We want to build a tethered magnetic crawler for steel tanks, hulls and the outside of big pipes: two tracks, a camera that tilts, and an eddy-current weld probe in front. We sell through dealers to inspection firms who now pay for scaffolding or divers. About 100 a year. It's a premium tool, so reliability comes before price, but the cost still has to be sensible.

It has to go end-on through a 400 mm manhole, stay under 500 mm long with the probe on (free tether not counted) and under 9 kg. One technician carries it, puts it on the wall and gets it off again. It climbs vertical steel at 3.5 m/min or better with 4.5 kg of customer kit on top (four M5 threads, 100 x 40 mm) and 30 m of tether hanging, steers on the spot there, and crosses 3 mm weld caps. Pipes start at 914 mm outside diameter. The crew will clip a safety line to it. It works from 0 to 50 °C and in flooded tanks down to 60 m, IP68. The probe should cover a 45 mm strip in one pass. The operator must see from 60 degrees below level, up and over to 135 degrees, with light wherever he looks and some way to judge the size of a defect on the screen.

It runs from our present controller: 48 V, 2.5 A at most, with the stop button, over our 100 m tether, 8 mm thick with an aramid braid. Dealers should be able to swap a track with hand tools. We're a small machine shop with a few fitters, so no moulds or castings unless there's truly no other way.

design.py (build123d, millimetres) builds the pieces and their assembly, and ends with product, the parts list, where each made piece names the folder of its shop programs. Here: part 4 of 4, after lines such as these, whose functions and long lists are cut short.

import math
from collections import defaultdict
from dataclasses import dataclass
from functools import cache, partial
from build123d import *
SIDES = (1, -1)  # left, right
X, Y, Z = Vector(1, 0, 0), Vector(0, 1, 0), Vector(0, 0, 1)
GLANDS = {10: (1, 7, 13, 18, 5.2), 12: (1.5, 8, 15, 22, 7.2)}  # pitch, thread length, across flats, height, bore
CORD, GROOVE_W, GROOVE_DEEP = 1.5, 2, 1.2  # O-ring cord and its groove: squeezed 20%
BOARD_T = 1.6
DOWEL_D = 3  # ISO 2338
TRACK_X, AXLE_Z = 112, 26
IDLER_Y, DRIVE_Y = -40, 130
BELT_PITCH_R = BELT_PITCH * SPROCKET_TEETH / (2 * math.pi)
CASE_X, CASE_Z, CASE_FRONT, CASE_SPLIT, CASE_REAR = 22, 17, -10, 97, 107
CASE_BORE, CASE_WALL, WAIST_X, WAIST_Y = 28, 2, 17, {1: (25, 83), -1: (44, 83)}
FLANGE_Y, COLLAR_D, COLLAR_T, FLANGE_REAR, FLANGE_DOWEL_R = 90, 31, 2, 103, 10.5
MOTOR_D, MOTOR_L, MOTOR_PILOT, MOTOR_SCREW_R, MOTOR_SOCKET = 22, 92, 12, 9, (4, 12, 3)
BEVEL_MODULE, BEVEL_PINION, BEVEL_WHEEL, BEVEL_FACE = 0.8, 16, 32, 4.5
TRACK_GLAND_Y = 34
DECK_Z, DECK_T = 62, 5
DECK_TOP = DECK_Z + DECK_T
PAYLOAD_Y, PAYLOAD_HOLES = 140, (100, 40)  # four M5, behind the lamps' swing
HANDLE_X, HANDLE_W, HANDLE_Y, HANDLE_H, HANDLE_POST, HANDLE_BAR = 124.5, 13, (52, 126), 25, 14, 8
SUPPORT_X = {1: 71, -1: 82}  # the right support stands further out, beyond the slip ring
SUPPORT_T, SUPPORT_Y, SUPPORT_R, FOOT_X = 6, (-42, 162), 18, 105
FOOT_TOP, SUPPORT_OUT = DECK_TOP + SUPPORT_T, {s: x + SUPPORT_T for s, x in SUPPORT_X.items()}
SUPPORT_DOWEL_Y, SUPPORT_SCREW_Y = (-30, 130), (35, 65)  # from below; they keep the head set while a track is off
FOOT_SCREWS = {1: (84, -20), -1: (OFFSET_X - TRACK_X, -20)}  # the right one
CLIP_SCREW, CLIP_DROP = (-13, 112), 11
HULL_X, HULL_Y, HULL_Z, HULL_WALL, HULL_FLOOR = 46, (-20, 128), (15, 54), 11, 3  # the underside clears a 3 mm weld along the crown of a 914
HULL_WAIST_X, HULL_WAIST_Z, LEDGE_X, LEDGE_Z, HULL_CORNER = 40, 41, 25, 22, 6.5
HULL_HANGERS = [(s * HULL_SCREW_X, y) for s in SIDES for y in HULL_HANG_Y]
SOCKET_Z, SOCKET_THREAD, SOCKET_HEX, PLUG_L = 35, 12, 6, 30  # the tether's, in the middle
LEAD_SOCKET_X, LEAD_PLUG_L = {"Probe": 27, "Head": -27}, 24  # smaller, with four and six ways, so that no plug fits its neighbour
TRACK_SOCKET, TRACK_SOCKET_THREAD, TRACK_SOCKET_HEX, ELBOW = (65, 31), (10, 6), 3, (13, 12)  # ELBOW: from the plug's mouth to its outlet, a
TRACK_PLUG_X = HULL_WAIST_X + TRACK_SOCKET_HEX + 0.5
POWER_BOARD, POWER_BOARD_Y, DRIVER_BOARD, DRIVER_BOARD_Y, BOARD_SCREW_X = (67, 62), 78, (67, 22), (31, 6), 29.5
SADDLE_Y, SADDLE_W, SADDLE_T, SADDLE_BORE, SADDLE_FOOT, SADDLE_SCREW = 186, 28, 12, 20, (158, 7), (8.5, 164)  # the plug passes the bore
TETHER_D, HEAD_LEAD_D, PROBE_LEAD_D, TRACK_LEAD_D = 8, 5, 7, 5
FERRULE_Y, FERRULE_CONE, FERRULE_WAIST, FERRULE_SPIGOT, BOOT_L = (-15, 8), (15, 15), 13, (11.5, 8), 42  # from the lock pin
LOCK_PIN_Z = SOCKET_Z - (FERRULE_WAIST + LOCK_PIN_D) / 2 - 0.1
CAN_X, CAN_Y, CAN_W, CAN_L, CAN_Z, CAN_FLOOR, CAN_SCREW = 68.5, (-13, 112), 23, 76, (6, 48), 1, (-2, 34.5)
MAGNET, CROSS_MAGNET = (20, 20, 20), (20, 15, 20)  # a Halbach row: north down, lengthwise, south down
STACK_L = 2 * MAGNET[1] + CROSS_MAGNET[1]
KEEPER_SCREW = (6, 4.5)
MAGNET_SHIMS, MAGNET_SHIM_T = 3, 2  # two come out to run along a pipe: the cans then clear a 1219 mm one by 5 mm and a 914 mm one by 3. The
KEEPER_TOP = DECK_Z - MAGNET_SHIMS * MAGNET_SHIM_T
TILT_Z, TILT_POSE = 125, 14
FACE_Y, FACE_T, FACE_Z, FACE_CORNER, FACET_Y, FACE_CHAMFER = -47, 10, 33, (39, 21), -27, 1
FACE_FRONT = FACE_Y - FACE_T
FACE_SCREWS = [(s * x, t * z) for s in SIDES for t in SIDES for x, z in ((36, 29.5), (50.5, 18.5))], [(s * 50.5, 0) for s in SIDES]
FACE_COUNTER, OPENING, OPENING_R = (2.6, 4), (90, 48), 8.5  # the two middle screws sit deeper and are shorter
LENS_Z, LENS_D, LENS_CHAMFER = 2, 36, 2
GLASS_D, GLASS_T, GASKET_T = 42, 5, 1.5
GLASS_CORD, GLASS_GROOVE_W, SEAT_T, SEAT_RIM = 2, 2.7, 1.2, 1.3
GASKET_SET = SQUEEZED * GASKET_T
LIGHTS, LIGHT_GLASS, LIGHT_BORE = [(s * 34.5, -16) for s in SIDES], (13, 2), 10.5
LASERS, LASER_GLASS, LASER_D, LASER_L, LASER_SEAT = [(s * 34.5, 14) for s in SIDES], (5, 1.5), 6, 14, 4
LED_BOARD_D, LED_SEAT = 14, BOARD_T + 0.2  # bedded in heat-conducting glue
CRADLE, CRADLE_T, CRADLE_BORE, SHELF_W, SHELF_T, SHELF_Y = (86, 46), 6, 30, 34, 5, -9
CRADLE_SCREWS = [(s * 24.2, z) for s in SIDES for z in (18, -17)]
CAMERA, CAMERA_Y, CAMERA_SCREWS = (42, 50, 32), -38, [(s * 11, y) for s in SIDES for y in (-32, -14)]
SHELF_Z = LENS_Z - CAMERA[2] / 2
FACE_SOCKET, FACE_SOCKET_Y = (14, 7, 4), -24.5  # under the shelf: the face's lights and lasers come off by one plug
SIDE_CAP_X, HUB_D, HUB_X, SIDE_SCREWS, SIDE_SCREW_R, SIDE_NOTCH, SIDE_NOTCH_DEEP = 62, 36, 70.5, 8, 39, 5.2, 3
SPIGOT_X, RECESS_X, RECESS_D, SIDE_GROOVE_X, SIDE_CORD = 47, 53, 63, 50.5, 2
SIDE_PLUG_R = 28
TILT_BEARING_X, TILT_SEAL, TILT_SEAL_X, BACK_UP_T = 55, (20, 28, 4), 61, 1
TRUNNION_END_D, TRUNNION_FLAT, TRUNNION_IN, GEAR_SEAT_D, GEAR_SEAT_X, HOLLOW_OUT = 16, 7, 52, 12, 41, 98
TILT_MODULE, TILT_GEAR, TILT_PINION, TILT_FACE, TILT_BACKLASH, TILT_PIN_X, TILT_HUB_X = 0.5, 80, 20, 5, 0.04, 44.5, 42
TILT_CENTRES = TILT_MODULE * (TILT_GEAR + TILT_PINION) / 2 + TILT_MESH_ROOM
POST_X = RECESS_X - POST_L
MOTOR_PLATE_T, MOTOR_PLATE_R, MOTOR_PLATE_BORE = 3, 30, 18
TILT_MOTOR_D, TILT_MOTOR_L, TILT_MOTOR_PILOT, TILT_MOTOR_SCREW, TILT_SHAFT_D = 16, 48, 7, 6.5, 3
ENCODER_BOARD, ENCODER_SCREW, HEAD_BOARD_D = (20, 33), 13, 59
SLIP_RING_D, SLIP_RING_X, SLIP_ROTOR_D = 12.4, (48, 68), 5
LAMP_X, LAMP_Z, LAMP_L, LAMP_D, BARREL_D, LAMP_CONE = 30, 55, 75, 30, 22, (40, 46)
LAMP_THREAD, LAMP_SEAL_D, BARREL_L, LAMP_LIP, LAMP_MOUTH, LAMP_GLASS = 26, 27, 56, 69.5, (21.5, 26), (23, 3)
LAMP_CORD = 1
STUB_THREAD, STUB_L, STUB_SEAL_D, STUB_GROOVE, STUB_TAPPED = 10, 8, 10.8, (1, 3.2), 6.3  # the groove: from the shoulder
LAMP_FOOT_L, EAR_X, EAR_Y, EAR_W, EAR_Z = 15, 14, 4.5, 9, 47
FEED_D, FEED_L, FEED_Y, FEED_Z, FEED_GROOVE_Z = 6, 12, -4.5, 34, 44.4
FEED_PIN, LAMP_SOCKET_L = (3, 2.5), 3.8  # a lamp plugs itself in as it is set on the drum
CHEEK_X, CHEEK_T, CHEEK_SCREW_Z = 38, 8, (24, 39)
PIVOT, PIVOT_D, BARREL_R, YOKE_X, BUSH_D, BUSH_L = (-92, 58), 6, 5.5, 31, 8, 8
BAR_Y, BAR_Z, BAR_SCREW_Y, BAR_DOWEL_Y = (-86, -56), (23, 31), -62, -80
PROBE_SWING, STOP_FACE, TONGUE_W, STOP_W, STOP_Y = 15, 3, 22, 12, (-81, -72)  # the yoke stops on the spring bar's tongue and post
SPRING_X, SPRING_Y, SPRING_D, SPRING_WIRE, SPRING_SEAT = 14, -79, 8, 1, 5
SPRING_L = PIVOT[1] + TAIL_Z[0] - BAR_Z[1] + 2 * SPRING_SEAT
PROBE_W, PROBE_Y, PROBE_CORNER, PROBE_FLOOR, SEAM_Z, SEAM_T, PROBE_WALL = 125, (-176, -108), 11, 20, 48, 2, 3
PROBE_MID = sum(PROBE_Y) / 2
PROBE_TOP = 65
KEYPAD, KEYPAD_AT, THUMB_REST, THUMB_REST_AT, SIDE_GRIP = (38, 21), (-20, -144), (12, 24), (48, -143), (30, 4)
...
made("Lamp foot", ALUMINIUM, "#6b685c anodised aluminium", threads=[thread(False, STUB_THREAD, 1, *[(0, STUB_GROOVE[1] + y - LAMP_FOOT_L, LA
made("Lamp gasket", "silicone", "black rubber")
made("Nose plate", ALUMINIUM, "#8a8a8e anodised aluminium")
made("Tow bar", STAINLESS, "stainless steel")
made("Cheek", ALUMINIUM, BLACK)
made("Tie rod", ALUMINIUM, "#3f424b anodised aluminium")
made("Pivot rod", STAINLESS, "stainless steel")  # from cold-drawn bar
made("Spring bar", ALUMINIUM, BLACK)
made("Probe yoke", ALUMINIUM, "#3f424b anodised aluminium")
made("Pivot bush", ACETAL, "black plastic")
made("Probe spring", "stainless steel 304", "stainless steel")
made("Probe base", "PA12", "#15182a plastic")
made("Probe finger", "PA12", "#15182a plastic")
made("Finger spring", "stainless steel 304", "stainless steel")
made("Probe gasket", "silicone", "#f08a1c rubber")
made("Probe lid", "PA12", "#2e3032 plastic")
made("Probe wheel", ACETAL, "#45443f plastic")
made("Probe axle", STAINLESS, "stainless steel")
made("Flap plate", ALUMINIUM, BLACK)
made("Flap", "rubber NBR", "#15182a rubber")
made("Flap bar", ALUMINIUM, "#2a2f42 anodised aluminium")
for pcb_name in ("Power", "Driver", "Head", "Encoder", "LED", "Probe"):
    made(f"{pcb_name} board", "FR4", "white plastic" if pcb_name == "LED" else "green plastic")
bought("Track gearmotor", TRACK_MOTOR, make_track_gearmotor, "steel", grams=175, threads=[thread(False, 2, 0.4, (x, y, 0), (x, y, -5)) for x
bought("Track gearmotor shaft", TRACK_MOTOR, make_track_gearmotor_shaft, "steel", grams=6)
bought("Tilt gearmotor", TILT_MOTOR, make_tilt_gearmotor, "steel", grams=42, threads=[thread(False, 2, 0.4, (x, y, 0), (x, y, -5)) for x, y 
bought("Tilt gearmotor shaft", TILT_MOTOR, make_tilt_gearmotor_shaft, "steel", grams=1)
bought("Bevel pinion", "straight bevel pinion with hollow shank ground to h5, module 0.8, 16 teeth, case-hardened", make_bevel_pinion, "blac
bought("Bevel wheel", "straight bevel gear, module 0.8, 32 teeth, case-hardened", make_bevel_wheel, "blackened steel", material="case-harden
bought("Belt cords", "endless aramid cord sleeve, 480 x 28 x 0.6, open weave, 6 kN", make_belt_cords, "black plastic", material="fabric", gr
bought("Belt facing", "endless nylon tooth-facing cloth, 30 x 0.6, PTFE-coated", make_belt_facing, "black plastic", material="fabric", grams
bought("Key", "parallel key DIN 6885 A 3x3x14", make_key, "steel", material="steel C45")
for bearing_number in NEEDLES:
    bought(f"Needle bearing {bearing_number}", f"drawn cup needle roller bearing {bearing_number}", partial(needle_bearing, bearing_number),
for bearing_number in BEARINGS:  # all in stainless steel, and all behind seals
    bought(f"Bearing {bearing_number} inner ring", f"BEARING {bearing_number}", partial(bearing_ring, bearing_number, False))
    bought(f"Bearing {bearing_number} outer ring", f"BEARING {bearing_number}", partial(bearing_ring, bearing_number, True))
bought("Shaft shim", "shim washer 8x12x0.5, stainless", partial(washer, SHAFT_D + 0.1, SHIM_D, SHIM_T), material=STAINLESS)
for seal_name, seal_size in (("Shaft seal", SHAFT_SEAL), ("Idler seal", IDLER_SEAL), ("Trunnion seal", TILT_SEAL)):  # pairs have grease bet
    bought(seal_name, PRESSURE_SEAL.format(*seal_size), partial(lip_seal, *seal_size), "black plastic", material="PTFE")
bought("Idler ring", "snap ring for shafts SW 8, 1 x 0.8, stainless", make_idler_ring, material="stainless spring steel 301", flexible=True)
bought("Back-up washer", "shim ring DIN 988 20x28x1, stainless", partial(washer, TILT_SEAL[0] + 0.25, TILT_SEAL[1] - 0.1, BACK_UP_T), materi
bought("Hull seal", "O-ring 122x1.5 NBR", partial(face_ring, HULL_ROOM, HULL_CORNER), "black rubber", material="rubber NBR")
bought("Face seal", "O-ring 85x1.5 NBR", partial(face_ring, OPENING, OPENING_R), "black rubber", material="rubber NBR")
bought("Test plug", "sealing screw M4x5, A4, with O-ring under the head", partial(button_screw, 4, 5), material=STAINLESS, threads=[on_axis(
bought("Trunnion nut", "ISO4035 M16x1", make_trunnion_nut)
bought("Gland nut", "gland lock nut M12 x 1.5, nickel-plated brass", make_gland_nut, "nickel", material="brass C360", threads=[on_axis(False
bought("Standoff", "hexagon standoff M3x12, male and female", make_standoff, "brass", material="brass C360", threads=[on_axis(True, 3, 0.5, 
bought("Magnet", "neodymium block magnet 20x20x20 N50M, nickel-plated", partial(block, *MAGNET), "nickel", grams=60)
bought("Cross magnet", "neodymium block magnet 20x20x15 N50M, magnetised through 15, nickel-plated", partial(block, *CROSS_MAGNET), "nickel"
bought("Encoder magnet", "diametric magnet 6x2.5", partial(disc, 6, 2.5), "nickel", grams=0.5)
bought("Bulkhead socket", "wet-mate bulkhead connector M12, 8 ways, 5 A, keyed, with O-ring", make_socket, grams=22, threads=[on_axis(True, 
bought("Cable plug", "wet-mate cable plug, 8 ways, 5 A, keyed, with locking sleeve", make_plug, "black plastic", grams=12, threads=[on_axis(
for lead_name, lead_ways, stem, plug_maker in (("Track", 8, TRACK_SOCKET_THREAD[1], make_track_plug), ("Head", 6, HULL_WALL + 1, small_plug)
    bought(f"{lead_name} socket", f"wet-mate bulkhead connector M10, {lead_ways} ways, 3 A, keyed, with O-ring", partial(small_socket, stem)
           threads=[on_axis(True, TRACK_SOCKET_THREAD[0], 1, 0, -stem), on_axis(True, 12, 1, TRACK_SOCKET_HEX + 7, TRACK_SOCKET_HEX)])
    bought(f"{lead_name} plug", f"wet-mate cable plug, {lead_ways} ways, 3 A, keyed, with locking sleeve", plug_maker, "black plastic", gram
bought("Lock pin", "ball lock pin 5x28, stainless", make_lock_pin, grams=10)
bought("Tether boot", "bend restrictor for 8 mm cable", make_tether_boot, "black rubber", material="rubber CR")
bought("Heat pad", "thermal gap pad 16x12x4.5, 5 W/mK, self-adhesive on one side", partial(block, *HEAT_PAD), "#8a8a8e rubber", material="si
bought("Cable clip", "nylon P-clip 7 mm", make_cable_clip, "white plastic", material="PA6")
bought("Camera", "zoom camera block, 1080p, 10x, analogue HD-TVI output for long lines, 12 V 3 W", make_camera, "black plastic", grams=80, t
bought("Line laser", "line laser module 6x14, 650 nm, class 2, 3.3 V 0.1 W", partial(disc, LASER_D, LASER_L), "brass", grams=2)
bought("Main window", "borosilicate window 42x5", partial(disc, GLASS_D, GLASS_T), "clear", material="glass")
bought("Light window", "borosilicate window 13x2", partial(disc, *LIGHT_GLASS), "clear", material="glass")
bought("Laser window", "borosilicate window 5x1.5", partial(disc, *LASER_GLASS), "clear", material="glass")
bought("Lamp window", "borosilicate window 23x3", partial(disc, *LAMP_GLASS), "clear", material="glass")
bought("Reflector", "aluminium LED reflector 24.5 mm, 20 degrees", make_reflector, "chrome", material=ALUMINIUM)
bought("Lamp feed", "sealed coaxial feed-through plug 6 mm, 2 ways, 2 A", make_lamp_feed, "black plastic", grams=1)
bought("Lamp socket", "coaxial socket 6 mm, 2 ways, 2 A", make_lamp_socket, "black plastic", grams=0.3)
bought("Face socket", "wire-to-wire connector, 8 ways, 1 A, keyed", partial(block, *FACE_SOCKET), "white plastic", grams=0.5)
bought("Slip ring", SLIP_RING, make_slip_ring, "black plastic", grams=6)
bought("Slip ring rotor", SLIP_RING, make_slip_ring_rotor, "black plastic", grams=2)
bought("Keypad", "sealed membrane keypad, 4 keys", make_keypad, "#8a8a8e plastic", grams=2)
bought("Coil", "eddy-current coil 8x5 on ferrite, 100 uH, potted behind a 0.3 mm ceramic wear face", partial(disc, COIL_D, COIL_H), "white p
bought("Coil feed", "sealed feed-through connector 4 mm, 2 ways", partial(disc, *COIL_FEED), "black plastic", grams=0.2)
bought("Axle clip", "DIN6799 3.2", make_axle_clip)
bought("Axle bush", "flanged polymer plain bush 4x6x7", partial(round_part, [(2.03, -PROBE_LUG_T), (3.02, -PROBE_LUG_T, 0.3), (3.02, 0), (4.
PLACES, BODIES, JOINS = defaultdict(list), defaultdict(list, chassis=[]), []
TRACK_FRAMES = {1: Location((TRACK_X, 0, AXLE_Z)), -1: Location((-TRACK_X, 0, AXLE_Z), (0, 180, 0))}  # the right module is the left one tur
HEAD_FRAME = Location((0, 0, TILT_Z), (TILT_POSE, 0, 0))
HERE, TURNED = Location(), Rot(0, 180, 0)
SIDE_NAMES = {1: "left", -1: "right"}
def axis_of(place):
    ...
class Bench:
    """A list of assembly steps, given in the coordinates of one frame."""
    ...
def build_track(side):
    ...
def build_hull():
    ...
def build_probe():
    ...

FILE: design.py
def build_side_cap(side):
    """Z is the tilt axis, outward; X points to the rear of the head."""
    cap = Bench(f"{SIDE_NAMES[side]} side cap", CAP_FRAMES[side], "head")
    upright = Rot(0, 0, side * (90 - TILT_POSE))  # the trunnion's flat looks up
    body = cap.put("Side cap")
    outer, inner = cap.bearing("6803", Pos(0, 0, TILT_BEARING_X), ("head", "chassis"), Z)
    cap.put("Back-up washer", Pos(0, 0, TILT_SEAL_X))
    trunnion = cap.put("Gear trunnion" if side > 0 else "Hollow trunnion", upright, body="chassis")
    JOINS.extend([[outer, body, "press"], [inner, trunnion, "press"]])
    for k in range(2):  # heel first, over a fitting cone on the trunnion's end, so that their lips don't fold
        cap.put("Trunnion seal", Pos(0, 0, TILT_SEAL_X + BACK_UP_T + k * TILT_SEAL[2]), join=(body, "press"))
    cap.stretch(seal_ring(68, SIDE_CORD), Pos(0, 0, SIDE_GROOVE_X))
    cap.put("Test plug", Pos(0, SIDE_PLUG_R, SIDE_CAP_X))
    inward = lambda x, y, z: at((x, y, z), -Z)
    if side > 0:
        cap.put("Encoder magnet", Pos(0, 0, GEAR_SEAT_X), -Z, "chassis", (trunnion, "glue"))
        gear = cap.put("Tilt gear", upright, -Z, "chassis")
        cap.put(spring_pin(2, 20), upright * at((-10, 0, TILT_PIN_X + 0.5), X), body="chassis", join=(gear, "press"))
    cap.all("Standoff", [inward(x, y, RECESS_X) for x, y in POSTS])
    if side > 0:
        under = POST_X - MOTOR_PLATE_T
        drive = Bench("tilt drive", cap.frame, "head")
        drive.put("Motor plate", Pos(0, 0, under))
        drive.unit("Tilt gearmotor", "Tilt gearmotor shaft", Pos(TILT_CENTRES, 0, under), ("head", "tilt pinion"), -Z)
        drive.all(screw("Cap", 2, 6), [Pos(TILT_CENTRES + x, y, POST_X) for x, y in TILT_MOTOR_SCREWS])
        meshed = Pos(TILT_CENTRES, 0, 0) * Rot(0, 0, (180 - (90 - TILT_POSE) * TILT_GEAR) / TILT_PINION % (360 / TILT_PINION))
        PLACES["Tilt gearmotor shaft"][-1] = cap.frame * meshed * Pos(0, 0, under)
        drive.put("Tilt pinion", meshed, body="tilt pinion")
        drive.put(screw("Set", 2.5, 3), meshed * at((4, 0, TILT_PIN_X), X), body="tilt pinion")
        drive.put("Encoder board", Pos(0, 0, under - BOARD_T), -Z)
        drive.all(screw("Cap", 2, 5), [inward(0, t * ENCODER_SCREW, under - BOARD_T) for t in SIDES])
        cap.add(drive, -Z)
        cap.all(screw("Button", 3, 8), [inward(x, y, under) for x, y in POSTS])
    else:
        stator, rotor = cap.unit("Slip ring", "Slip ring rotor", HERE, ("chassis", "head"), -Z)
        pcb = cap.put("Head board", HEAD_BOARD_PLACE)
        JOINS.extend([[stator, trunnion, "glue"], [rotor, pcb, "glue"]])  # at the rotor a bead of soft silicone, which takes up the run-out
        cap.all(screw("Button", 3, 6), [inward(x, y, POST_X - BOARD_T) for x, y in POSTS])
    return cap


def build_lamp(side):
    lamp = Bench(f"{SIDE_NAMES[side]} lamp", HEAD_FRAME * Pos(side * LAMP_X, 0, 0), "head")
    along = lambda z: at((0, -z, LAMP_Z), -Y, X)
    barrel = lamp.put("Lamp barrel", along(0))
    lamp.stretch(seal_ring(8, stretch=0.1), along(LAMP_FOOT_L - sum(STUB_GROOVE) / 2))
    lamp.stretch(seal_ring(24, stretch=0), along(LAMP_CONE[1] + 2))
    lamp.put("LED board", along(BARREL_L - LED_SEAT), join=(barrel, "glue"))
    bezel = Bench(f"{SIDE_NAMES[side]} bezel", lamp.frame, "head")
    bezel.put("Lamp bezel", along(0))
    bezel.put("Lamp gasket", along(LAMP_LIP - (GASKET_T + GASKET_SET) / 2), Y)
    bezel.put("Lamp window", along(BARREL_L + REFLECTOR_H), Y)
    bezel.put(seal_ring(LAMP_GLASS[0], LAMP_CORD, stretch=0), along(BARREL_L + REFLECTOR_H + SEAT_RIM + LAMP_CORD / 2), Y)
    bezel.put("Reflector", along(BARREL_L), Y)
    lamp.add(bezel, -Y)
    foot = lamp.put("Lamp foot", way=Y)
    # The wires are drawn out through the foot once it is screwed on; their slack goes back into the barrel.
    lamp.put("Lamp socket", Pos(0, FEED_Y, FEED_Z + FEED_L), -Z, join=(foot, "glue"))
    return lamp


def build_head():
    face, facing = Bench("face", HEAD_FRAME, "head"), lambda x, y, z: at((x, y, z), -Y, X)
    plate = face.put("Faceplate", Pos(0, FACE_Y, 0))
    face.all("Light window", [facing(x, FACE_FRONT + LIGHT_GLASS[1] + 0.5, z) for x, z in LIGHTS], join=(plate, "glue"))
    face.all("Laser window", [facing(x, FACE_FRONT + LASER_GLASS[1] + 0.5, z) for x, z in LASERS], join=(plate, "glue"))
    squeeze = (GASKET_T - GASKET_SET) / 2
    face.put("Window gasket", facing(0, FACE_Y - SEAT_T - GLASS_T + squeeze, LENS_Z), Y)
    face.put("Main window", facing(0, FACE_Y - SEAT_T, LENS_Z), Y)
    face.put(seal_ring(GLASS_D, GLASS_CORD, stretch=0), facing(0, FACE_Y - SEAT_T - SEAT_RIM - GLASS_GROOVE_W / 2, LENS_Z), Y)
    face.put("Window seat", facing(0, FACE_Y, LENS_Z), Y)
    face.all("LED board", [facing(x, FACE_Y + BOARD_T - LED_SEAT, z) for x, z in LIGHTS], Y, join=(plate, "glue"))
    cradle = face.put("Camera cradle", Pos(0, FACE_Y, 0), Y)
    face.all(screw("Cap", 3, 12), [at((x, FACE_Y + CRADLE_T, z), Y) for x, z in CRADLE_SCREWS])
    # The lasers are lit and set parallel in a jig while their glue cures.
    face.all("Line laser", [facing(x, FACE_Y - LASER_SEAT + LASER_L, z) for x, z in LASERS], Y, join=(plate, "glue"))
    face.put("Camera", way=Y)
    face.all(screw("Cap", 2, 8), [at((x, y, SHELF_Z - SHELF_T), -Z) for x, y in CAMERA_SCREWS])
    face.put("Face socket", at((0, FACE_SOCKET_Y, SHELF_Z - SHELF_T), -Z, X), join=(cradle, "glue"))

    head = Bench("head", HEAD_FRAME, "head")
    housing = head.put("Head housing")
    head.all("Lamp feed", [Pos(s * LAMP_X, FEED_Y, FEED_Z) for s in SIDES], join=(housing, "glue"))
    for s in SIDES:
        head.add(build_side_cap(s), s * X)
        head.all(screw("Cap", 2.5, 10), [at((s * (SIDE_CAP_X - SIDE_NOTCH_DEEP), y, z), s * X) for y, z in SIDE_SCREW_SPOTS])
        head.stretch(seal_ring(4, 1, stretch=0.4), Pos(s * LAMP_X, FEED_Y, FEED_GROOVE_Z))
        head.add(build_lamp(s), Z)
        head.all(screw("Cap", 3, 10), [Pos(s * LAMP_X + t * EAR_X, EAR_Y, EAR_Z) for t in SIDES])
    # The head board's plugs go in through the open front. The face comes last: it is plugged up outside, on the loops of its two leads.
    head.put("Face seal", facing(0, FACE_Y + GROOVE_DEEP - CORD / 2, 0))
    head.add(face, -Y)
    for screws, depth, length in zip(FACE_SCREWS, FACE_COUNTER, (12, 10)):
        head.all(screw("Cap", 2.5, length), [facing(x, FACE_FRONT + depth, z) for x, z in screws])

    mast = Bench("head on its supports")
    mast.add(head, Z)
    for s in SIDES:
        mast.put(f"{SIDE_NAMES[s].title()} support", way=s * X)
        mast.put(screw("Set", 4, 10), Pos(s * (SUPPORT_X[s] + SUPPORT_T / 2), 0, TILT_Z + TRUNNION_FLAT + 10))
    mast.put("Lock knob", at((SUPPORT_OUT[1], 0, TILT_Z), X))
    mast.put("Trunnion nut", at((-SUPPORT_OUT[-1], 0, TILT_Z), -X))
    mast.put(cable_gland(10), at((-HOLLOW_OUT, 0, TILT_Z), -X))
    return mast


def build_magnet(side, y):
    module = Bench(f"{SIDE_NAMES[side]} {'front' if y < 0 else 'rear'} magnet", Location((side * CAN_X, y, 0), (0, 0, 90 - 90 * side)))
    can, floor = module.put("Magnet can", Pos(0, 0, CAN_Z[0])), CAN_Z[0] + CAN_FLOOR
    module.put("Cross magnet", Pos(0, 0, floor), join=(can, "glue"))
    module.all("Magnet", [Pos(0, t * (STACK_L - MAGNET[1]) / 2, floor) for t in SIDES], join=(can, "glue"))
    module.put("Magnet keeper", Pos(0, 0, CAN_Z[1]))
    for t in SIDES:
        module.put(screw("Button", 3, 6), at((KEEPER_SCREW[0], t * CAN_L / 2, CAN_Z[1] + KEEPER_SCREW[1]), t * Y))
    for k in range(MAGNET_SHIMS):
        module.put("Magnet shim", Pos(0, 0, KEEPER_TOP + k * MAGNET_SHIM_T))
    return module


def build_crawler():
    robot = Bench("crawler")
    deck = robot.put("Deck", Pos(0, 0, DECK_Z))
    robot.all(pin(DOWEL_D, 8), [Pos(x, y, DECK_TOP - 4) for x, y in under_supports(SUPPORT_DOWEL_Y)], join=(deck, "press"))
    robot.add(build_hull(), -Z)
    robot.all(screw("Countersunk", 4, 20), [Pos(x, y, DECK_TOP) for x, y in HULL_HANGERS])
    robot.all("Probe spring", [Pos(s * SPRING_X, SPRING_Y, BAR_Z[1] - SPRING_SEAT) for s in SIDES])
    robot.add(build_probe(), Z)
    for s in SIDES:
        robot.put(screw("Button", 4, 16), at((s * (CHEEK_X + CHEEK_T), *PIVOT), s * X))
    for s in SIDES:
        for y in CAN_Y:
            robot.add(build_magnet(s, y), -Z)
    robot.all(screw("Countersunk", 4, 25), [Pos(x, y, DECK_TOP) for x, y in CAN_SCREWS])
    robot.add(build_head(), Z)
    robot.all(screw("Button", 4, 10), [Pos(x, y, FOOT_TOP) for x, y in FOOT_SCREWS.values()])
    robot.all(screw("Countersunk", 3, 12), [at((x, y, DECK_Z), -Z) for x, y in under_supports(SUPPORT_SCREW_Y)])
    for s, inner_screw in ((1, screw("Cap", 4, 35)), (-1, screw("Button", 4, 16))):
        robot.add(build_track(s), -Z)
        robot.all(screw("Cap", 4, 30), [Pos(x, y, DECK_TOP) for x, y in mount_screws(s)[0]])
        robot.all(inner_screw, [Pos(x, y, FOOT_TOP) for x, y in mount_screws(s)[1]])
        robot.plug_in("Track plug", at((s * TRACK_PLUG_X, *TRACK_SOCKET), s * X, Z), 7, -Z)
    robot.all("Handle", [Pos(s * HANDLE_X, 0, DECK_TOP) for s in SIDES])
    robot.all(screw("Countersunk", 4, 30), [Pos(x, y, DECK_TOP + HANDLE_H) for x, y in HANDLE_SCREWS])
    robot.put("Cable clip", at((SUPPORT_OUT[1], *CLIP_SCREW), X, Z))
    robot.put(screw("Cap", 4, 8), at((SUPPORT_OUT[1] + 2.5, *CLIP_SCREW), X))
    for lead, x in LEAD_SOCKET_X.items():
        robot.put(f"{lead} plug", at((x, HULL_Y[1] + TRACK_SOCKET_HEX + 0.5, SOCKET_Z), Y))
    saddle = robot.put("Tether saddle", way=-Z)
    robot.all(screw("Cap", 4, 12), [at((x, y, DECK_Z - SADDLE_FOOT[1]), -Z) for x, y in SADDLE_SCREWS])
    # The tether goes on without tools: plug and ferrule are pushed through the saddle, and the pin locks the ferrule.
    robot.put("Cable plug", at((0, HULL_Y[1] + SOCKET_HEX + 0.5, SOCKET_Z), Y))
    ferrule = robot.put("Tether ferrule", at((0, SADDLE_Y, SOCKET_Z), Y))
    robot.put("Tether boot", at((0, SADDLE_Y + FERRULE_Y[1], SOCKET_Z), Y), join=(ferrule, "glue"))
    robot.put("Lock pin", at((SADDLE_W / 2, SADDLE_Y, LOCK_PIN_Z), X, -Z), join=(saddle, "snap"), travel=45)
    return robot


DRIVER_FRAMES = {s: Location((0, y, LEDGE_Z), (0, 0, 90 - 90 * s)) for s, y in zip(SIDES, DRIVER_BOARD_Y)}
CAP_FRAMES = {s: HEAD_FRAME * at((0, 0, 0), s * X, Y) for s in SIDES}
HEAD_BOARD_PLACE = at((0, 0, POST_X), -Z, X)
PROBE_BOARD_FRAME = Location((0, PROBE_MID, PROBE_BOARD_Z))
CRAWLER = build_crawler()


@cache
def shape(piece):
    return MAKERS[piece]()


def copies(piece):
    return [place * shape(piece) for place in PLACES[piece]]


# ================================================================ cables
def spot(frame, *point):
    return (frame * Pos(*point)).position


def cable(d, body, points, start, end, frame=HERE, finish="black rubber"):
    """A cable through points of a frame; start and end: the way it runs there. A point may be (point, way) too."""
    ways = [Vector(p[1]) if len(p) == 2 else None for p in points]
    spots = [Vector(p[0]) if len(p) == 2 else Vector(p) for p in points]
    ways[0], ways[-1] = Vector(start), Vector(end)
    through = []
    for k, (p, way) in enumerate(zip(spots, ways)):
        if way is None:
            way = (p - spots[k - 1]).normalized() + (spots[k + 1] - p).normalized()
        place = frame * at(p, way)
        through.append([body[k] if isinstance(body, list) else body, [round(v, 2) for v in place.position], [round(v, 3) for v in axis_of(place)]])
    return {"d": d, "finish": finish, "through": through}


def twin(d, body, points, start, end, apart, frame=HERE):
    """Both cores of a pair; apart: half the way from one to the other, at the start and further on."""
    moved = lambda p, by: (tuple(Vector(p[0]) + by), p[1]) if len(p) == 2 else tuple(Vector(p) + by)
    return [cable(d, body, [moved(p, Vector(apart[k > 0]) * s) for k, p in enumerate(points)], start, end, frame, finish) for s, finish in zip(SIDES, ("red plastic", "black plastic"))]


def outer_cables():
    plug_y, gland_x = HULL_Y[1] + SOCKET_HEX + 0.5 + PLUG_L, PROBE_W / 2 + GLANDS[12][3]
    clip = (SUPPORT_OUT[1] + PROBE_LEAD_D / 2 + 1.4, CLIP_SCREW[0], CLIP_SCREW[1] - CLIP_DROP)
    (probe_x, head_x), lead_y = LEAD_SOCKET_X.values(), HULL_Y[1] + TRACK_SOCKET_HEX + 0.5 + LEAD_PLUG_L
    tether = [(0, plug_y, SOCKET_Z), ((0, SADDLE_Y + FERRULE_Y[1] + BOOT_L, SOCKET_Z), Y), ((0, 252, SOCKET_Z), Y), ((34, 290, 34), (1, 0.15, -0.2)), (66, 282, 23), (95, 257, 7), (143, 245, 4)]
    probe = [(PROBE_W / 2, *PROBE_GLAND), ((gland_x, *PROBE_GLAND), X), ((107, -118, 40), (0, 1, 0.2)), (102, -88, 50), (94, -66, 69), (87, -46, 91), ((clip[0], clip[1] - 5, clip[2]), Y), ((clip[0], clip[1] + 5, clip[2]), Y),
             (82, 26, 96), (82, 75, 88), (81, 125, 84), (70, 175, 82), ((54, 208, 73), (-0.6, 0.7, -0.45)), ((35, 211, 49), (-0.4, -0.6, -0.7)), ((probe_x, 176, SOCKET_Z), -Y), (probe_x, lead_y, SOCKET_Z)]
    head = [(-HOLLOW_OUT + GLANDS[10][1], 0, TILT_Z), ((-HOLLOW_OUT - GLANDS[10][3], 0, TILT_Z), -X), ((-132, 17, 120), (0, 0.95, -0.3)), (-128, 39, 113), (-112, 80, 101), (-82, 160, 79), (-48, 214, 57), (-15, 234, 54), ((12, 240, 50), (1, -0.1, -0.4)),
            ((23, 230, 30), (-0.2, -0.55, -0.8)), ((4, 216, 20), (-0.9, -0.4, 0.05)), ((head_x, 184, SOCKET_Z), -Y), (head_x, lead_y, SOCKET_Z)]
    ring = twin(1.5, "chassis", [head[0], (-SLIP_RING_X[1], 0, TILT_Z)], X, X, [(0, 0.8, 0)] * 2)
    return [cable(TETHER_D, "chassis", tether, Y, (1, -0.2, 0)), cable(PROBE_LEAD_D, ["probe"] * 2 + ["chassis"] * (len(probe) - 2), probe, X, -Y), cable(HEAD_LEAD_D, "chassis", head, -X, -Y), *ring]


def on_plug(frame, board_name, plug, along=0):
    x, y = PLUGS[board_name][plug]
    return tuple(spot(frame, x + along, y, BOARD_T + PLUG_H))


def hull_cables():
    """Ribbons, by their thickness; each track's lead is sheathed from its gland to its plug."""
    power, wire = partial(on_plug, Pos(0, POWER_BOARD_Y, LEDGE_Z), "power"), partial(cable, RIBBON, "chassis", finish="grey plastic")
    cables = [wire([(x, HULL_Y[1] - HULL_WALL - 1, SOCKET_Z), power(plug)], -Y, -Z) for plug, x in (("tether", 0), ("probe", LEAD_SOCKET_X["Probe"]), ("head", LEAD_SOCKET_X["Head"]))]
    (socket_y, socket_z), case = TRACK_SOCKET, GLANDS[10][1] - CASE_X
    inside, mouth, elbow, top = HULL_WAIST_X - TRACK_SOCKET_THREAD[1], TRACK_X - CASE_X - GLANDS[10][3], TRACK_PLUG_X + ELBOW[0], socket_z + ELBOW[1]
    ring, tail = -(CASE_BORE + MOTOR_D) / 4, FLANGE_Y - MOTOR_L - MOTOR_SOCKET[2]
    for s, arch in zip(SIDES, (39, 48)):
        a, b, track = power(SIDE_NAMES[s]), on_plug(DRIVER_FRAMES[s], "driver", "supply"), on_plug(DRIVER_FRAMES[s], "driver", "track")
        cables.append(wire([a, ((a[0], (a[1] + b[1]) / 2, arch), -Y), b], Z, -Z))
        cables.append(wire([track, ((s * 15, track[1] + 10, 38), (s * 0.3, 1, 0)), (s * 21, 50, 39), (s * 26.5, socket_y - 2.5, 34), (s * inside, *TRACK_SOCKET)], Z, s * X))
        rise = (socket_y - TRACK_GLAND_Y) / 2
        lead = [(s * (TRACK_X + case - BEND + 2), TRACK_GLAND_Y, AXLE_Z), ((s * mouth, TRACK_GLAND_Y, AXLE_Z), -s * X), ((s * elbow, TRACK_GLAND_Y, AXLE_Z + mouth - elbow), Z), ((s * elbow, TRACK_GLAND_Y, top), Z),
                ((s * elbow, TRACK_GLAND_Y + rise, top + rise), Y), (s * elbow, socket_y, top)]
        cables.append(cable(TRACK_LEAD_D, "chassis", lead, -s * X, -Z))
        to_motor = [(ring - BEND, TRACK_GLAND_Y, 0), ((ring, TRACK_GLAND_Y - BEND, 0), -Y), ((ring, tail, 0), -Y), ((ring + BEND, tail - BEND, 0), X), (ring + 2 * BEND, tail, 0)]
        cables.append(wire(to_motor, X, Y, TRACK_FRAMES[s]))
    return cables


def head_cables():
    wire, top = partial(cable, 1, "head", frame=HEAD_FRAME, finish="grey plastic"), BOARD_T + PLUG_H - POST_X
    plug = lambda name, along=0: (top, PLUGS["head"][name][0], PLUGS["head"][name][1] + along)
    face, laser, feed = FACE_Y + BOARD_T - LED_SEAT, FACE_Y - LASER_SEAT + LASER_L, FEED_Z
    pad, loop = PLUGS["led"]["wires"][1], PLUGS["head"]["ring"][1] / 2
    edge, low, cables = FACE_SOCKET[0] / 2, SHELF_Z - SHELF_T - FACE_SOCKET[2] / 2, []
    ways = [
        ([plug("lamps", -1.25), (-27, -14, 12), (-29.5, -9.5, 22), (-LAMP_X, FEED_Y, feed)], X, Z),
        ([plug("lamps", 1.25), (-26.5, -17, 14), (-20, -14, 23.5), (0, -11, 24), (22, -7, 24), (LAMP_X, FEED_Y, feed)], X, Z),
    ]
    for s, light, beam in zip(SIDES, LIGHTS, LASERS):  # from the face's own socket
        front, rear = FACE_SOCKET_Y - 1.5, FACE_SOCKET_Y + 1.5
        ways.append(([(s * edge, front, low), ((s * 22, front, low), s * X), (s * 31, -33, -20), (light[0], face, light[1] + pad)], s * X, -Y))
        ways.append(([(s * edge, rear, low), ((s * 20, rear, low), s * X), ((s * 27, rear, -14), Z), ((s * 27, rear, 4), Z), (s * 31, -28, 11.5), (beam[0], laser, beam[1])], s * X, -Y))
    for way, start, end in ways:
        cables += twin(0.8, "head", way, start, end, [(0, 0, 0.62), (-0.4, 0.3, 0.3)], HEAD_FRAME)
    for x in (LAMP_X, -LAMP_X):
        way = [(x, FEED_Y, feed + FEED_L + LAMP_SOCKET_L), ((x, FEED_Y, LAMP_Z - 3.2), Z), ((x, FEED_Y - 3.2, LAMP_Z), -Y), ((x, -LAMP_FOOT_L - 6, LAMP_Z), -Y), (x, LED_SEAT - BARREL_L, LAMP_Z + pad)]
        cables += twin(0.8, "head", way, Z, -Y, [(0.7, 0, 0)] * 2, HEAD_FRAME)
    motor_face = POST_X - MOTOR_PLATE_T
    return cables + [
        wire([(BOARD_T + 1 - POST_X, 0, 0), ((top, 0, 0), X), ((top + loop, 0, loop), Z), plug("ring")], X, -X),
        *twin(1, "head", [plug("motor"), (motor_face - TILT_MOTOR_L, TILT_CENTRES, 0)], X, X, [(0, 0, 1), (0, 0, 4)], HEAD_FRAME),
        wire([plug("encoder"), (0, -3, -25), (19, -2, -22.5), (24.5, -1, -14), (motor_face - BOARD_T - 4, *PLUGS["encoder"]["head"])], X, X),
        # The loops in these two let the face come 70 mm off the housing.
        wire([plug("camera"), (-23, 3, 24), ((-6, 16, 22), X), ((20, 16, 22), X), ((27, 20, 17), (0, 0.6, -0.8)), ((20, 24, 12.5), -X), ((10, 23, 12), -X), (0, CAMERA_Y + CAMERA[1], 11)], X, -Y),
        *twin(0.8, "head", [plug("face"), ((-27, -18, -11), -Z), ((-27, -10, -19), Y), ((-22, 16, -19), Y), ((-11, 26, -17), X), ((0, 16, -19), -Y), ((0, -6, low), -Y), (0, FACE_SOCKET_Y + FACE_SOCKET[1] / 2, low)], X, -Y,
              [(0, 0.6, 0), (0.45, 0, 0.45)], HEAD_FRAME),
    ]

def probe_cables():
    plug, coil_y = partial(on_plug, PROBE_BOARD_FRAME, "probe"), PROBE_AXLE_Y + COIL_Y
    bend = (COIL_FEED_Y - coil_y) / 2
    cables = twin(1.5, "probe", [(PROBE_W / 2 - GLANDS[12][1], *PROBE_GLAND), (48, PROBE_MID, 40), ((40, PROBE_MID, 43), -X), plug("lead")], -X, -Z, [(0, 1, 0)] * 2)
    cables += twin(0.5, "probe", [(*KEYPAD_AT, PROBE_TOP - 1.5), ((*KEYPAD_AT, PROBE_TOP - 7), -Z), (-7, -151, 48), plug("keys")], -Z, -Z, [(1.2, 0, 0)] * 2)
    for k, x in enumerate(COIL_X):
        slack = [(x, coil_y, COIL_H), ((x, coil_y, FINGER_BACK + 2), Z), ((x, coil_y + bend, FINGER_BACK + 2 + bend), Y), ((x, COIL_FEED_Y, FINGER_BACK + 2 + 2 * bend), Z), (x, COIL_FEED_Y, PROBE_FLOOR)]
        cables += twin(0.5, [f"finger {k + 1}"] * 2 + ["probe"] * 3, slack, Z, Z, [(0.5, 0, 0)] * 2)
        u, v, z = plug("coils", 2.5 * (k - 2.5))
        way = [(x, COIL_FEED_Y, PROBE_FLOOR + COIL_FEED[1]), ((x, COIL_FEED_Y, z), Z), ((x + u) / 2, (COIL_FEED_Y + v) / 2, z + 3 + abs(x - u) / 3), (u, v, z)]
        cables += twin(0.5, "probe", way, Z, -Z, [(0.62, 0, 0)] * 2)
    return cables


def driven(way):
    """The sprockets' angle when the belts have carried the crawler so far."""
    return {"roll": way, **{f"{name} drive": round(math.degrees(way / BELT_PITCH_R)) for name in SIDE_NAMES.values()}}


def over_weld(height):
    """The two middle fingers' angle on a weld so high."""
    return {f"finger {k}": round(math.degrees(height / COIL_Y)) for k in (COILS // 2, COILS // 2 + 1)}


if __name__ == "__main__":
    assembly = Compound(children=[
        *copies("Track belt"),  # Track belt
        *copies("Motor case"),  # Motor case
        *copies("Motor cover"),  # Motor cover
        *copies("Gear case"),  # Gear case
        *copies("Motor flange"),  # Motor flange
        *copies("Thrust ring"),  # Thrust ring
        *copies("Bearing cap"),  # Bearing cap
        *copies("Drive shaft"),  # Drive shaft
        *copies("Sprocket"),  # Sprocket
        *copies("Idler"),  # Idler
        *copies("Idler axle"),  # Idler axle
        *copies("Outer plate"),  # Outer plate
        *copies("Inner plate"),  # Inner plate
        *copies("Tension block"),  # Tension block
        *copies("Tension nut"),  # Tension nut
        *copies("Slider"),  # Slider
        *copies("Mount block"),  # Mount block
        *copies("Offset block"),  # Offset block
        *copies("Deck"),  # Deck
        *copies("Handle"),  # Handle
        *copies("Left support"),  # Left support
        *copies("Right support"),  # Right support
        *copies("Hull"),  # Hull
        *copies("Hull lid"),  # Hull lid
        *copies("Tether saddle"),  # Tether saddle
        *copies("Tether ferrule"),  # Tether ferrule
        *copies("Magnet can"),  # Magnet can
        *copies("Magnet keeper"),  # Magnet keeper
        *copies("Magnet shim"),  # Magnet shim
        *copies("Head housing"),  # Head housing
        *copies("Faceplate"),  # Faceplate
        *copies("Camera cradle"),  # Camera cradle
        *copies("Window gasket"),  # Window gasket
        *copies("Window seat"),  # Window seat
        *copies("Side cap"),  # Side cap
        *copies("Gear trunnion"),  # Gear trunnion
        *copies("Hollow trunnion"),  # Hollow trunnion
        *copies("Lock knob"),  # Lock knob
        *copies("Tilt gear"),  # Tilt gear
        *copies("Tilt pinion"),  # Tilt pinion
        *copies("Motor plate"),  # Motor plate
        *copies("Lamp barrel"),  # Lamp barrel
        *copies("Lamp bezel"),  # Lamp bezel
        *copies("Lamp foot"),  # Lamp foot
        *copies("Lamp gasket"),  # Lamp gasket
        *copies("Nose plate"),  # Nose plate
        *copies("Tow bar"),  # Tow bar
        *copies("Cheek"),  # Cheek
        *copies("Tie rod"),  # Tie rod
        *copies("Pivot rod"),  # Pivot rod
        *copies("Spring bar"),  # Spring bar
        *copies("Probe yoke"),  # Probe yoke
        *copies("Pivot bush"),  # Pivot bush
        *copies("Probe spring"),  # Probe spring
        *copies("Probe base"),  # Probe base
        *copies("Probe finger"),  # Probe finger
        *copies("Finger spring"),  # Finger spring
        *copies("Probe gasket"),  # Probe gasket
        *copies("Probe lid"),  # Probe lid
        *copies("Probe wheel"),  # Probe wheel
        *copies("Probe axle"),  # Probe axle
        *copies("Flap plate"),  # Flap plate
        *copies("Flap"),  # Flap
        *copies("Flap bar"),  # Flap bar
        *copies("Power board"),  # Power board
        *copies("Driver board"),  # Driver board
        *copies("Head board"),  # Head board
        *copies("Encoder board"),  # Encoder board
        *copies("LED board"),  # LED board
        *copies("Probe board"),  # Probe board
        *copies("Track gearmotor"),  # Track gearmotor
        *copies("Track gearmotor shaft"),  # Track gearmotor shaft
        *copies("Tilt gearmotor"),  # Tilt gearmotor
        *copies("Tilt gearmotor shaft"),  # Tilt gearmotor shaft
        *copies("Bevel pinion"),  # Bevel pinion
        *copies("Bevel wheel"),  # Bevel wheel
        *copies("Belt cords"),  # Belt cords
        *copies("Belt facing"),  # Belt facing
        *copies("Key"),  # Key
        *copies("Needle bearing HK0808"),  # Needle bearing HK0808
        *copies("Needle bearing HK1010"),  # Needle bearing HK1010
        *copies("Bearing 688 inner ring"),  # Bearing 688 inner ring
        *copies("Bearing 688 outer ring"),  # Bearing 688 outer ring
        *copies("Bearing 6803 inner ring"),  # Bearing 6803 inner ring
        *copies("Bearing 6803 outer ring"),  # Bearing 6803 outer ring
        *copies("Shaft shim"),  # Shaft shim
        *copies("Shaft seal"),  # Shaft seal
        *copies("Idler seal"),  # Idler seal
        *copies("Idler ring"),  # Idler ring
        *copies("Trunnion seal"),  # Trunnion seal
        *copies("Back-up washer"),  # Back-up washer
        *copies("Hull seal"),  # Hull seal
        *copies("Face seal"),  # Face seal
        *copies("Test plug"),  # Test plug
        *copies("Trunnion nut"),  # Trunnion nut
        *copies("Gland nut"),  # Gland nut
        *copies("Standoff"),  # Standoff
        *copies("Magnet"),  # Magnet
        *copies("Cross magnet"),  # Cross magnet
        *copies("Encoder magnet"),  # Encoder magnet
        *copies("Bulkhead socket"),  # Bulkhead socket
        *copies("Cable plug"),  # Cable plug
        *copies("Track socket"),  # Track socket
        *copies("Track plug"),  # Track plug
        *copies("Head socket"),  # Head socket
        *copies("Head plug"),  # Head plug
        *copies("Probe socket"),  # Probe socket
        *copies("Probe plug"),  # Probe plug
        *copies("Lock pin"),  # Lock pin
        *copies("Tether boot"),  # Tether boot
        *copies("Heat pad"),  # Heat pad
        *copies("Cable clip"),  # Cable clip
        *copies("Camera"),  # Camera
        *copies("Line laser"),  # Line laser
        *copies("Main window"),  # Main window
        *copies("Light window"),  # Light window
        *copies("Laser window"),  # Laser window
        *copies("Lamp window"),  # Lamp window
        *copies("Reflector"),  # Reflector
        *copies("Lamp feed"),  # Lamp feed
        *copies("Lamp socket"),  # Lamp socket
        *copies("Face socket"),  # Face socket
        *copies("Slip ring"),  # Slip ring
        *copies("Slip ring rotor"),  # Slip ring rotor
        *copies("Keypad"),  # Keypad
        *copies("Coil"),  # Coil
        *copies("Coil feed"),  # Coil feed
        *copies("Axle clip"),  # Axle clip
        *copies("Axle bush"),  # Axle bush
        *copies("Pin 3x8"),  # Pin 3x8
        *copies("Cap screw M2.5x5"),  # Cap screw M2.5x5
        *copies("Countersunk screw M3x10"),  # Countersunk screw M3x10
        *copies("Cap screw M4x25"),  # Cap screw M4x25
        *copies("Countersunk screw M4x20"),  # Countersunk screw M4x20
        *copies("Button screw M4x16"),  # Button screw M4x16
        *copies("Spring pin 3x14"),  # Spring pin 3x14
        *copies("Cap screw M4x12"),  # Cap screw M4x12
        *copies("Insert M3"),  # Insert M3
        *copies("Insert M4"),  # Insert M4
        *copies("Button screw M3x6"),  # Button screw M3x6
        *copies("Gland M12"),  # Gland M12
        *copies("Cap screw M3x12"),  # Cap screw M3x12
        *copies("Cap screw M3x8"),  # Cap screw M3x8
        *copies("Cap screw M3x14"),  # Cap screw M3x14
        *copies("Button screw M4x12"),  # Button screw M4x12
        *copies("Countersunk screw M4x25"),  # Countersunk screw M4x25
        *copies("O-ring 42x2"),  # O-ring 42x2
        *copies("Cap screw M2x8"),  # Cap screw M2x8
        *copies("O-ring 68x2"),  # O-ring 68x2
        *copies("Spring pin 2x20"),  # Spring pin 2x20
        *copies("Cap screw M2x6"),  # Cap screw M2x6
        *copies("Set screw M2.5x3"),  # Set screw M2.5x3
        *copies("Cap screw M2x5"),  # Cap screw M2x5
        *copies("Button screw M3x8"),  # Button screw M3x8
        *copies("Cap screw M2.5x10"),  # Cap screw M2.5x10
        *copies("O-ring 4x1"),  # O-ring 4x1
        *copies("O-ring 8x1.5"),  # O-ring 8x1.5
        *copies("O-ring 24x1.5"),  # O-ring 24x1.5
        *copies("O-ring 23x1"),  # O-ring 23x1
        *copies("Cap screw M3x10"),  # Cap screw M3x10
        *copies("Cap screw M2.5x12"),  # Cap screw M2.5x12
        *copies("Set screw M4x10"),  # Set screw M4x10
        *copies("Gland M10"),  # Gland M10
        *copies("Button screw M4x10"),  # Button screw M4x10
        *copies("Countersunk screw M3x12"),  # Countersunk screw M3x12
        *copies("Cap screw M4x35"),  # Cap screw M4x35
        *copies("O-ring 26x1.5"),  # O-ring 26x1.5
        *copies("O-ring 25x1.5"),  # O-ring 25x1.5
        *copies("Cap screw M2x12"),  # Cap screw M2x12
        *copies("Pin 2x6"),  # Pin 2x6
        *copies("O-ring 27x1.5"),  # O-ring 27x1.5
        *copies("Spring pin 2.5x20"),  # Spring pin 2.5x20
        *copies("Cap screw M3x16"),  # Cap screw M3x16
        *copies("Countersunk screw M4x60"),  # Countersunk screw M4x60
        *copies("Pin 3x24"),  # Pin 3x24
        *copies("Cap screw M4x30"),  # Cap screw M4x30
        *copies("Countersunk screw M4x30"),  # Countersunk screw M4x30
        *copies("Cap screw M4x8"),  # Cap screw M4x8
    ])

    product = {
        "name": "Magnetic inspection crawler with tilting camera and weld probe",
        "yearly": 100,
        "pieces": PIECES,
        "bodies": BODIES,
        "joins": JOINS,
        "joints": [
            *[{"name": f"{SIDE_NAMES[s]} drive", "type": "hinge", "on": "chassis", "moves": f"{SIDE_NAMES[s]} sprockets", "at": [s * TRACK_X, DRIVE_Y, AXLE_Z], "axis": [1, 0, 0]} for s in SIDES],
            *[{"name": f"{SIDE_NAMES[s]} motor", "type": "hinge", "on": "chassis", "moves": f"{SIDE_NAMES[s]} pinion", "at": [s * TRACK_X, FLANGE_REAR, AXLE_Z], "axis": [0, 1, 0]} for s in SIDES],
            *[{"name": f"{SIDE_NAMES[s]} idler", "type": "hinge", "on": "chassis", "moves": f"{SIDE_NAMES[s]} idler", "at": [s * TRACK_X, IDLER_Y, AXLE_Z], "axis": [1, 0, 0]} for s in SIDES],
            # The bare head turns without end, on its slip ring and over the deck's cut-out. The range is the controller's with the lamps on, 5 degrees short of the deck and the bracket
            {"name": "tilt", "type": "hinge", "on": "chassis", "moves": "head", "at": [0, 0, TILT_Z], "axis": [1, 0, 0], "range": [-170, 60]},
            {"name": "tilt motor", "type": "hinge", "on": "head", "moves": "tilt pinion", "at": list(spot(CAP_FRAMES[1], TILT_CENTRES, 0, TILT_PIN_X)), "axis": [1, 0, 0]},
            {"name": "probe pivot", "type": "hinge", "on": "chassis", "moves": "probe", "at": [0, *PIVOT], "axis": [1, 0, 0], "range": [-PROBE_SWING, PROBE_SWING], "lifted": True},
            {"name": "probe wheels", "type": "hinge", "on": "probe", "moves": "probe wheels", "at": [0, PROBE_AXLE_Y, PROBE_WHEEL_R], "axis": [1, 0, 0]},
            # A finger drops to its stop only when the probe is lifted, or beside a weld on curved steel.
            *[{"name": f"finger {k}", "type": "hinge", "on": "probe", "moves": f"finger {k}", "at": [x, *PROBE_AXLE], "axis": [1, 0, 0], "range": list(FINGER_SWING), "lifted": True} for k, x in enumerate(COIL_X, 1)],
        ],
        "stops": [
            *[{"joint": "probe pivot", "at": s * PROBE_SWING, "between": ["Probe yoke-1", "Spring bar-1"]} for s in SIDES],
            *[{"joint": f"finger {k}", "at": angle, "between": [f"Probe finger-{k}", "Probe base-1"]} for k in range(1, COILS + 1) for angle in FINGER_SWING],
        ],
        "springs": [
            *[{"copy": f"Probe spring-{k}", "from": ["chassis", list(place.position)], "to": ["probe", list(place.position + Z * SPRING_L)]} for k, place in enumerate(PLACES["Probe spring"], 1)],
            *[{"copy": f"Finger spring-{k}", "from": [f"finger {k}", list(place.position)], "to": ["probe", list(place.position + Z * FINGER_SPRING_L)]} for k, place in enumerate(PLACES["Finger spring"], 1)],
        ],
        "couples": [
            *[{"follows": f"{SIDE_NAMES[s]} motor", "drive": f"{SIDE_NAMES[s]} drive", "ratio": s * BEVEL_WHEEL / BEVEL_PINION, "between": [f"Bevel pinion-{k}", f"Bevel wheel-{k}"]} for k, s in enumerate(SIDES, 1)],
            *[{"follows": f"{SIDE_NAMES[s]} idler", "drive": f"{SIDE_NAMES[s]} drive", "between": [f"Idler-{k}", f"Sprocket-{n}"], "belt": f"{layer}-{k}"}
              for k, s in enumerate(SIDES, 1) for n in (2 * k - 1, 2 * k) for layer in ("Track belt", "Belt facing")],
            {"follows": "tilt motor", "drive": "tilt", "ratio": TILT_GEAR / TILT_PINION, "between": ["Tilt pinion-1", "Tilt gear-1"]},
        ],
        # Tracks: 29 mN m at 8600 rpm is 26 W; x 150 at 60% and x 2 at the bevels' 96% it gives 5 N m at 4 m/min. Up a wall each needs 2.8 N m: 1.65 for crawler, payload and 30 m of tether,
        # 0.85 for the facing on the slider, 0.3 for seals and belt. Skidding round adds 1.2 N m at a friction of 0.5, and 2.4 at 1.
        # Tilt: the gearhead's 0.28 N m x 4 at 90% gives 1 N m. The four seals take 0.3 N m at 60 m.
        "drives": [
            *[{"joint": f"{SIDE_NAMES[s]} drive", "by": [f"Track gearmotor-{k}", f"Track gearmotor shaft-{k}"], "rated": 5, "peak": 6, "speed": 172, "brake": True} for k, s in enumerate(SIDES, 1)],
            {"joint": "tilt", "by": ["Tilt gearmotor-1", "Tilt gearmotor shaft-1"], "rated": 1, "peak": 1.5, "speed": 30},
        ],
        "tools": [{"on": "Deck-1", "at": [0, PAYLOAD_Y, DECK_TOP], "payload_kg": 4.5}],
        "rolls": {"along": [0, -1, 0], "wheels": [["probe wheels", "Probe wheel-1"]]},
        # Rails
        #   48 V, 2 A, peak 2.2 A: from the controller, which makes up the tether's drop, by the tether and the middle socket to the power board; fuse 4 A, and a flat clamp that holds a surge to 63 V.
        #   24 V, 5 A, of which 3.2 are drawn at the peak: power board; by a ten-way ribbon to each driver board. A clamp takes the motors' braking energy at about 33 V.
        #   12 V, 3.5 A: power board; by a 2 A resettable fuse, the right socket, the head's lead and the slip ring to the head board (1.5 A), and by a 0.2 A one, the left socket and the probe's lead to the probe board (0.1 A).
        #   3.3 V, 0.15 A: the power board makes its own from 24 V, so the crawler drives on with head or probe shorted; the head board has a step-down converter on 12 V, and the probe board a linear regulator.
        # Loads and inputs
        #   Track motor, 1.3 A, peak 1.5 A: DRV8871 (3.6 A; 1.7 W into the hull) on its driver board; a ribbon to the hull's 3 A side socket, then the eight-way lead through the track's gland to the motor's socket.
        #   Track brake, 0.1 A, and track encoder: a 60 V switch and two pulled-up inputs on the driver board, in the same lead.
        #   Tilt motor, peak 0.5 A: DRV8871 on the head board, twin lead. Tilt encoder: AS5048B on the encoder board, four cores to a five-way plug on the head board.
        #   Camera: six-way lead to the head board, whose THS4521 drives its HD-TVI signal onto a 100 ohm pair of the tether; the pair is clamped on the power board. RS-485 joins the controller and all three boards; each clamps it with an SM712 at its socket.
        #   Face lights, 0.33 A, and lasers: AL8860 and AO3400A, by an eight-way lead to the face's socket. Lamps, 0.67 A: AL8860, by a four-way plug to their feeds.
        #   Coils: by their feeds to the probe board's bridges, multiplexer and AD5933. Keypad: inputs on the probe board. Hull pressure, temperature and slope: on the power board.
        #   Stop button: on the controller, which is left out. It cuts the 48 V, so that the drives stop and the brakes close.
        "cables": outer_cables() + hull_cables() + head_cables() + probe_cables(),
        "order": CRAWLER.steps,
        "show": [
            {"move": {**driven(160), "tilt": 45, **over_weld(3)}, "seconds": 2},
            {"light": True, "seconds": 0.5},
            {"move": {"tilt": -100, "probe pivot": -12, **over_weld(0)}, "seconds": 2},
            {"move": {**driven(0), "tilt": 0, "probe pivot": 0}, "seconds": 2},
        ],
        "carries": [{"on": ["Deck-1"], "newtons": 45}],
        # IP68 to 60 m is the vehicle's rating. The printed probe is IP67, and comes off for diving
        "spec": {"grams": 7700, "size": [286, None, 193], "volts": 48, "watts": 105, "ip": 68,
                 "loads": [{"joint": "left drive", "newton_metres": 5.2}, {"on": "Handle-1", "newtons": 400, "way": [0, 0, 1]}, {"on": "Tether saddle-1", "newtons": 365, "way": [0, 1, 0]},
                           {"on": "Tow bar-1", "newtons": 330, "way": [0, -1, 0]}, {"on": "Flap bar-1", "newtons": 100, "way": [0, 1, 0]}]},
    }
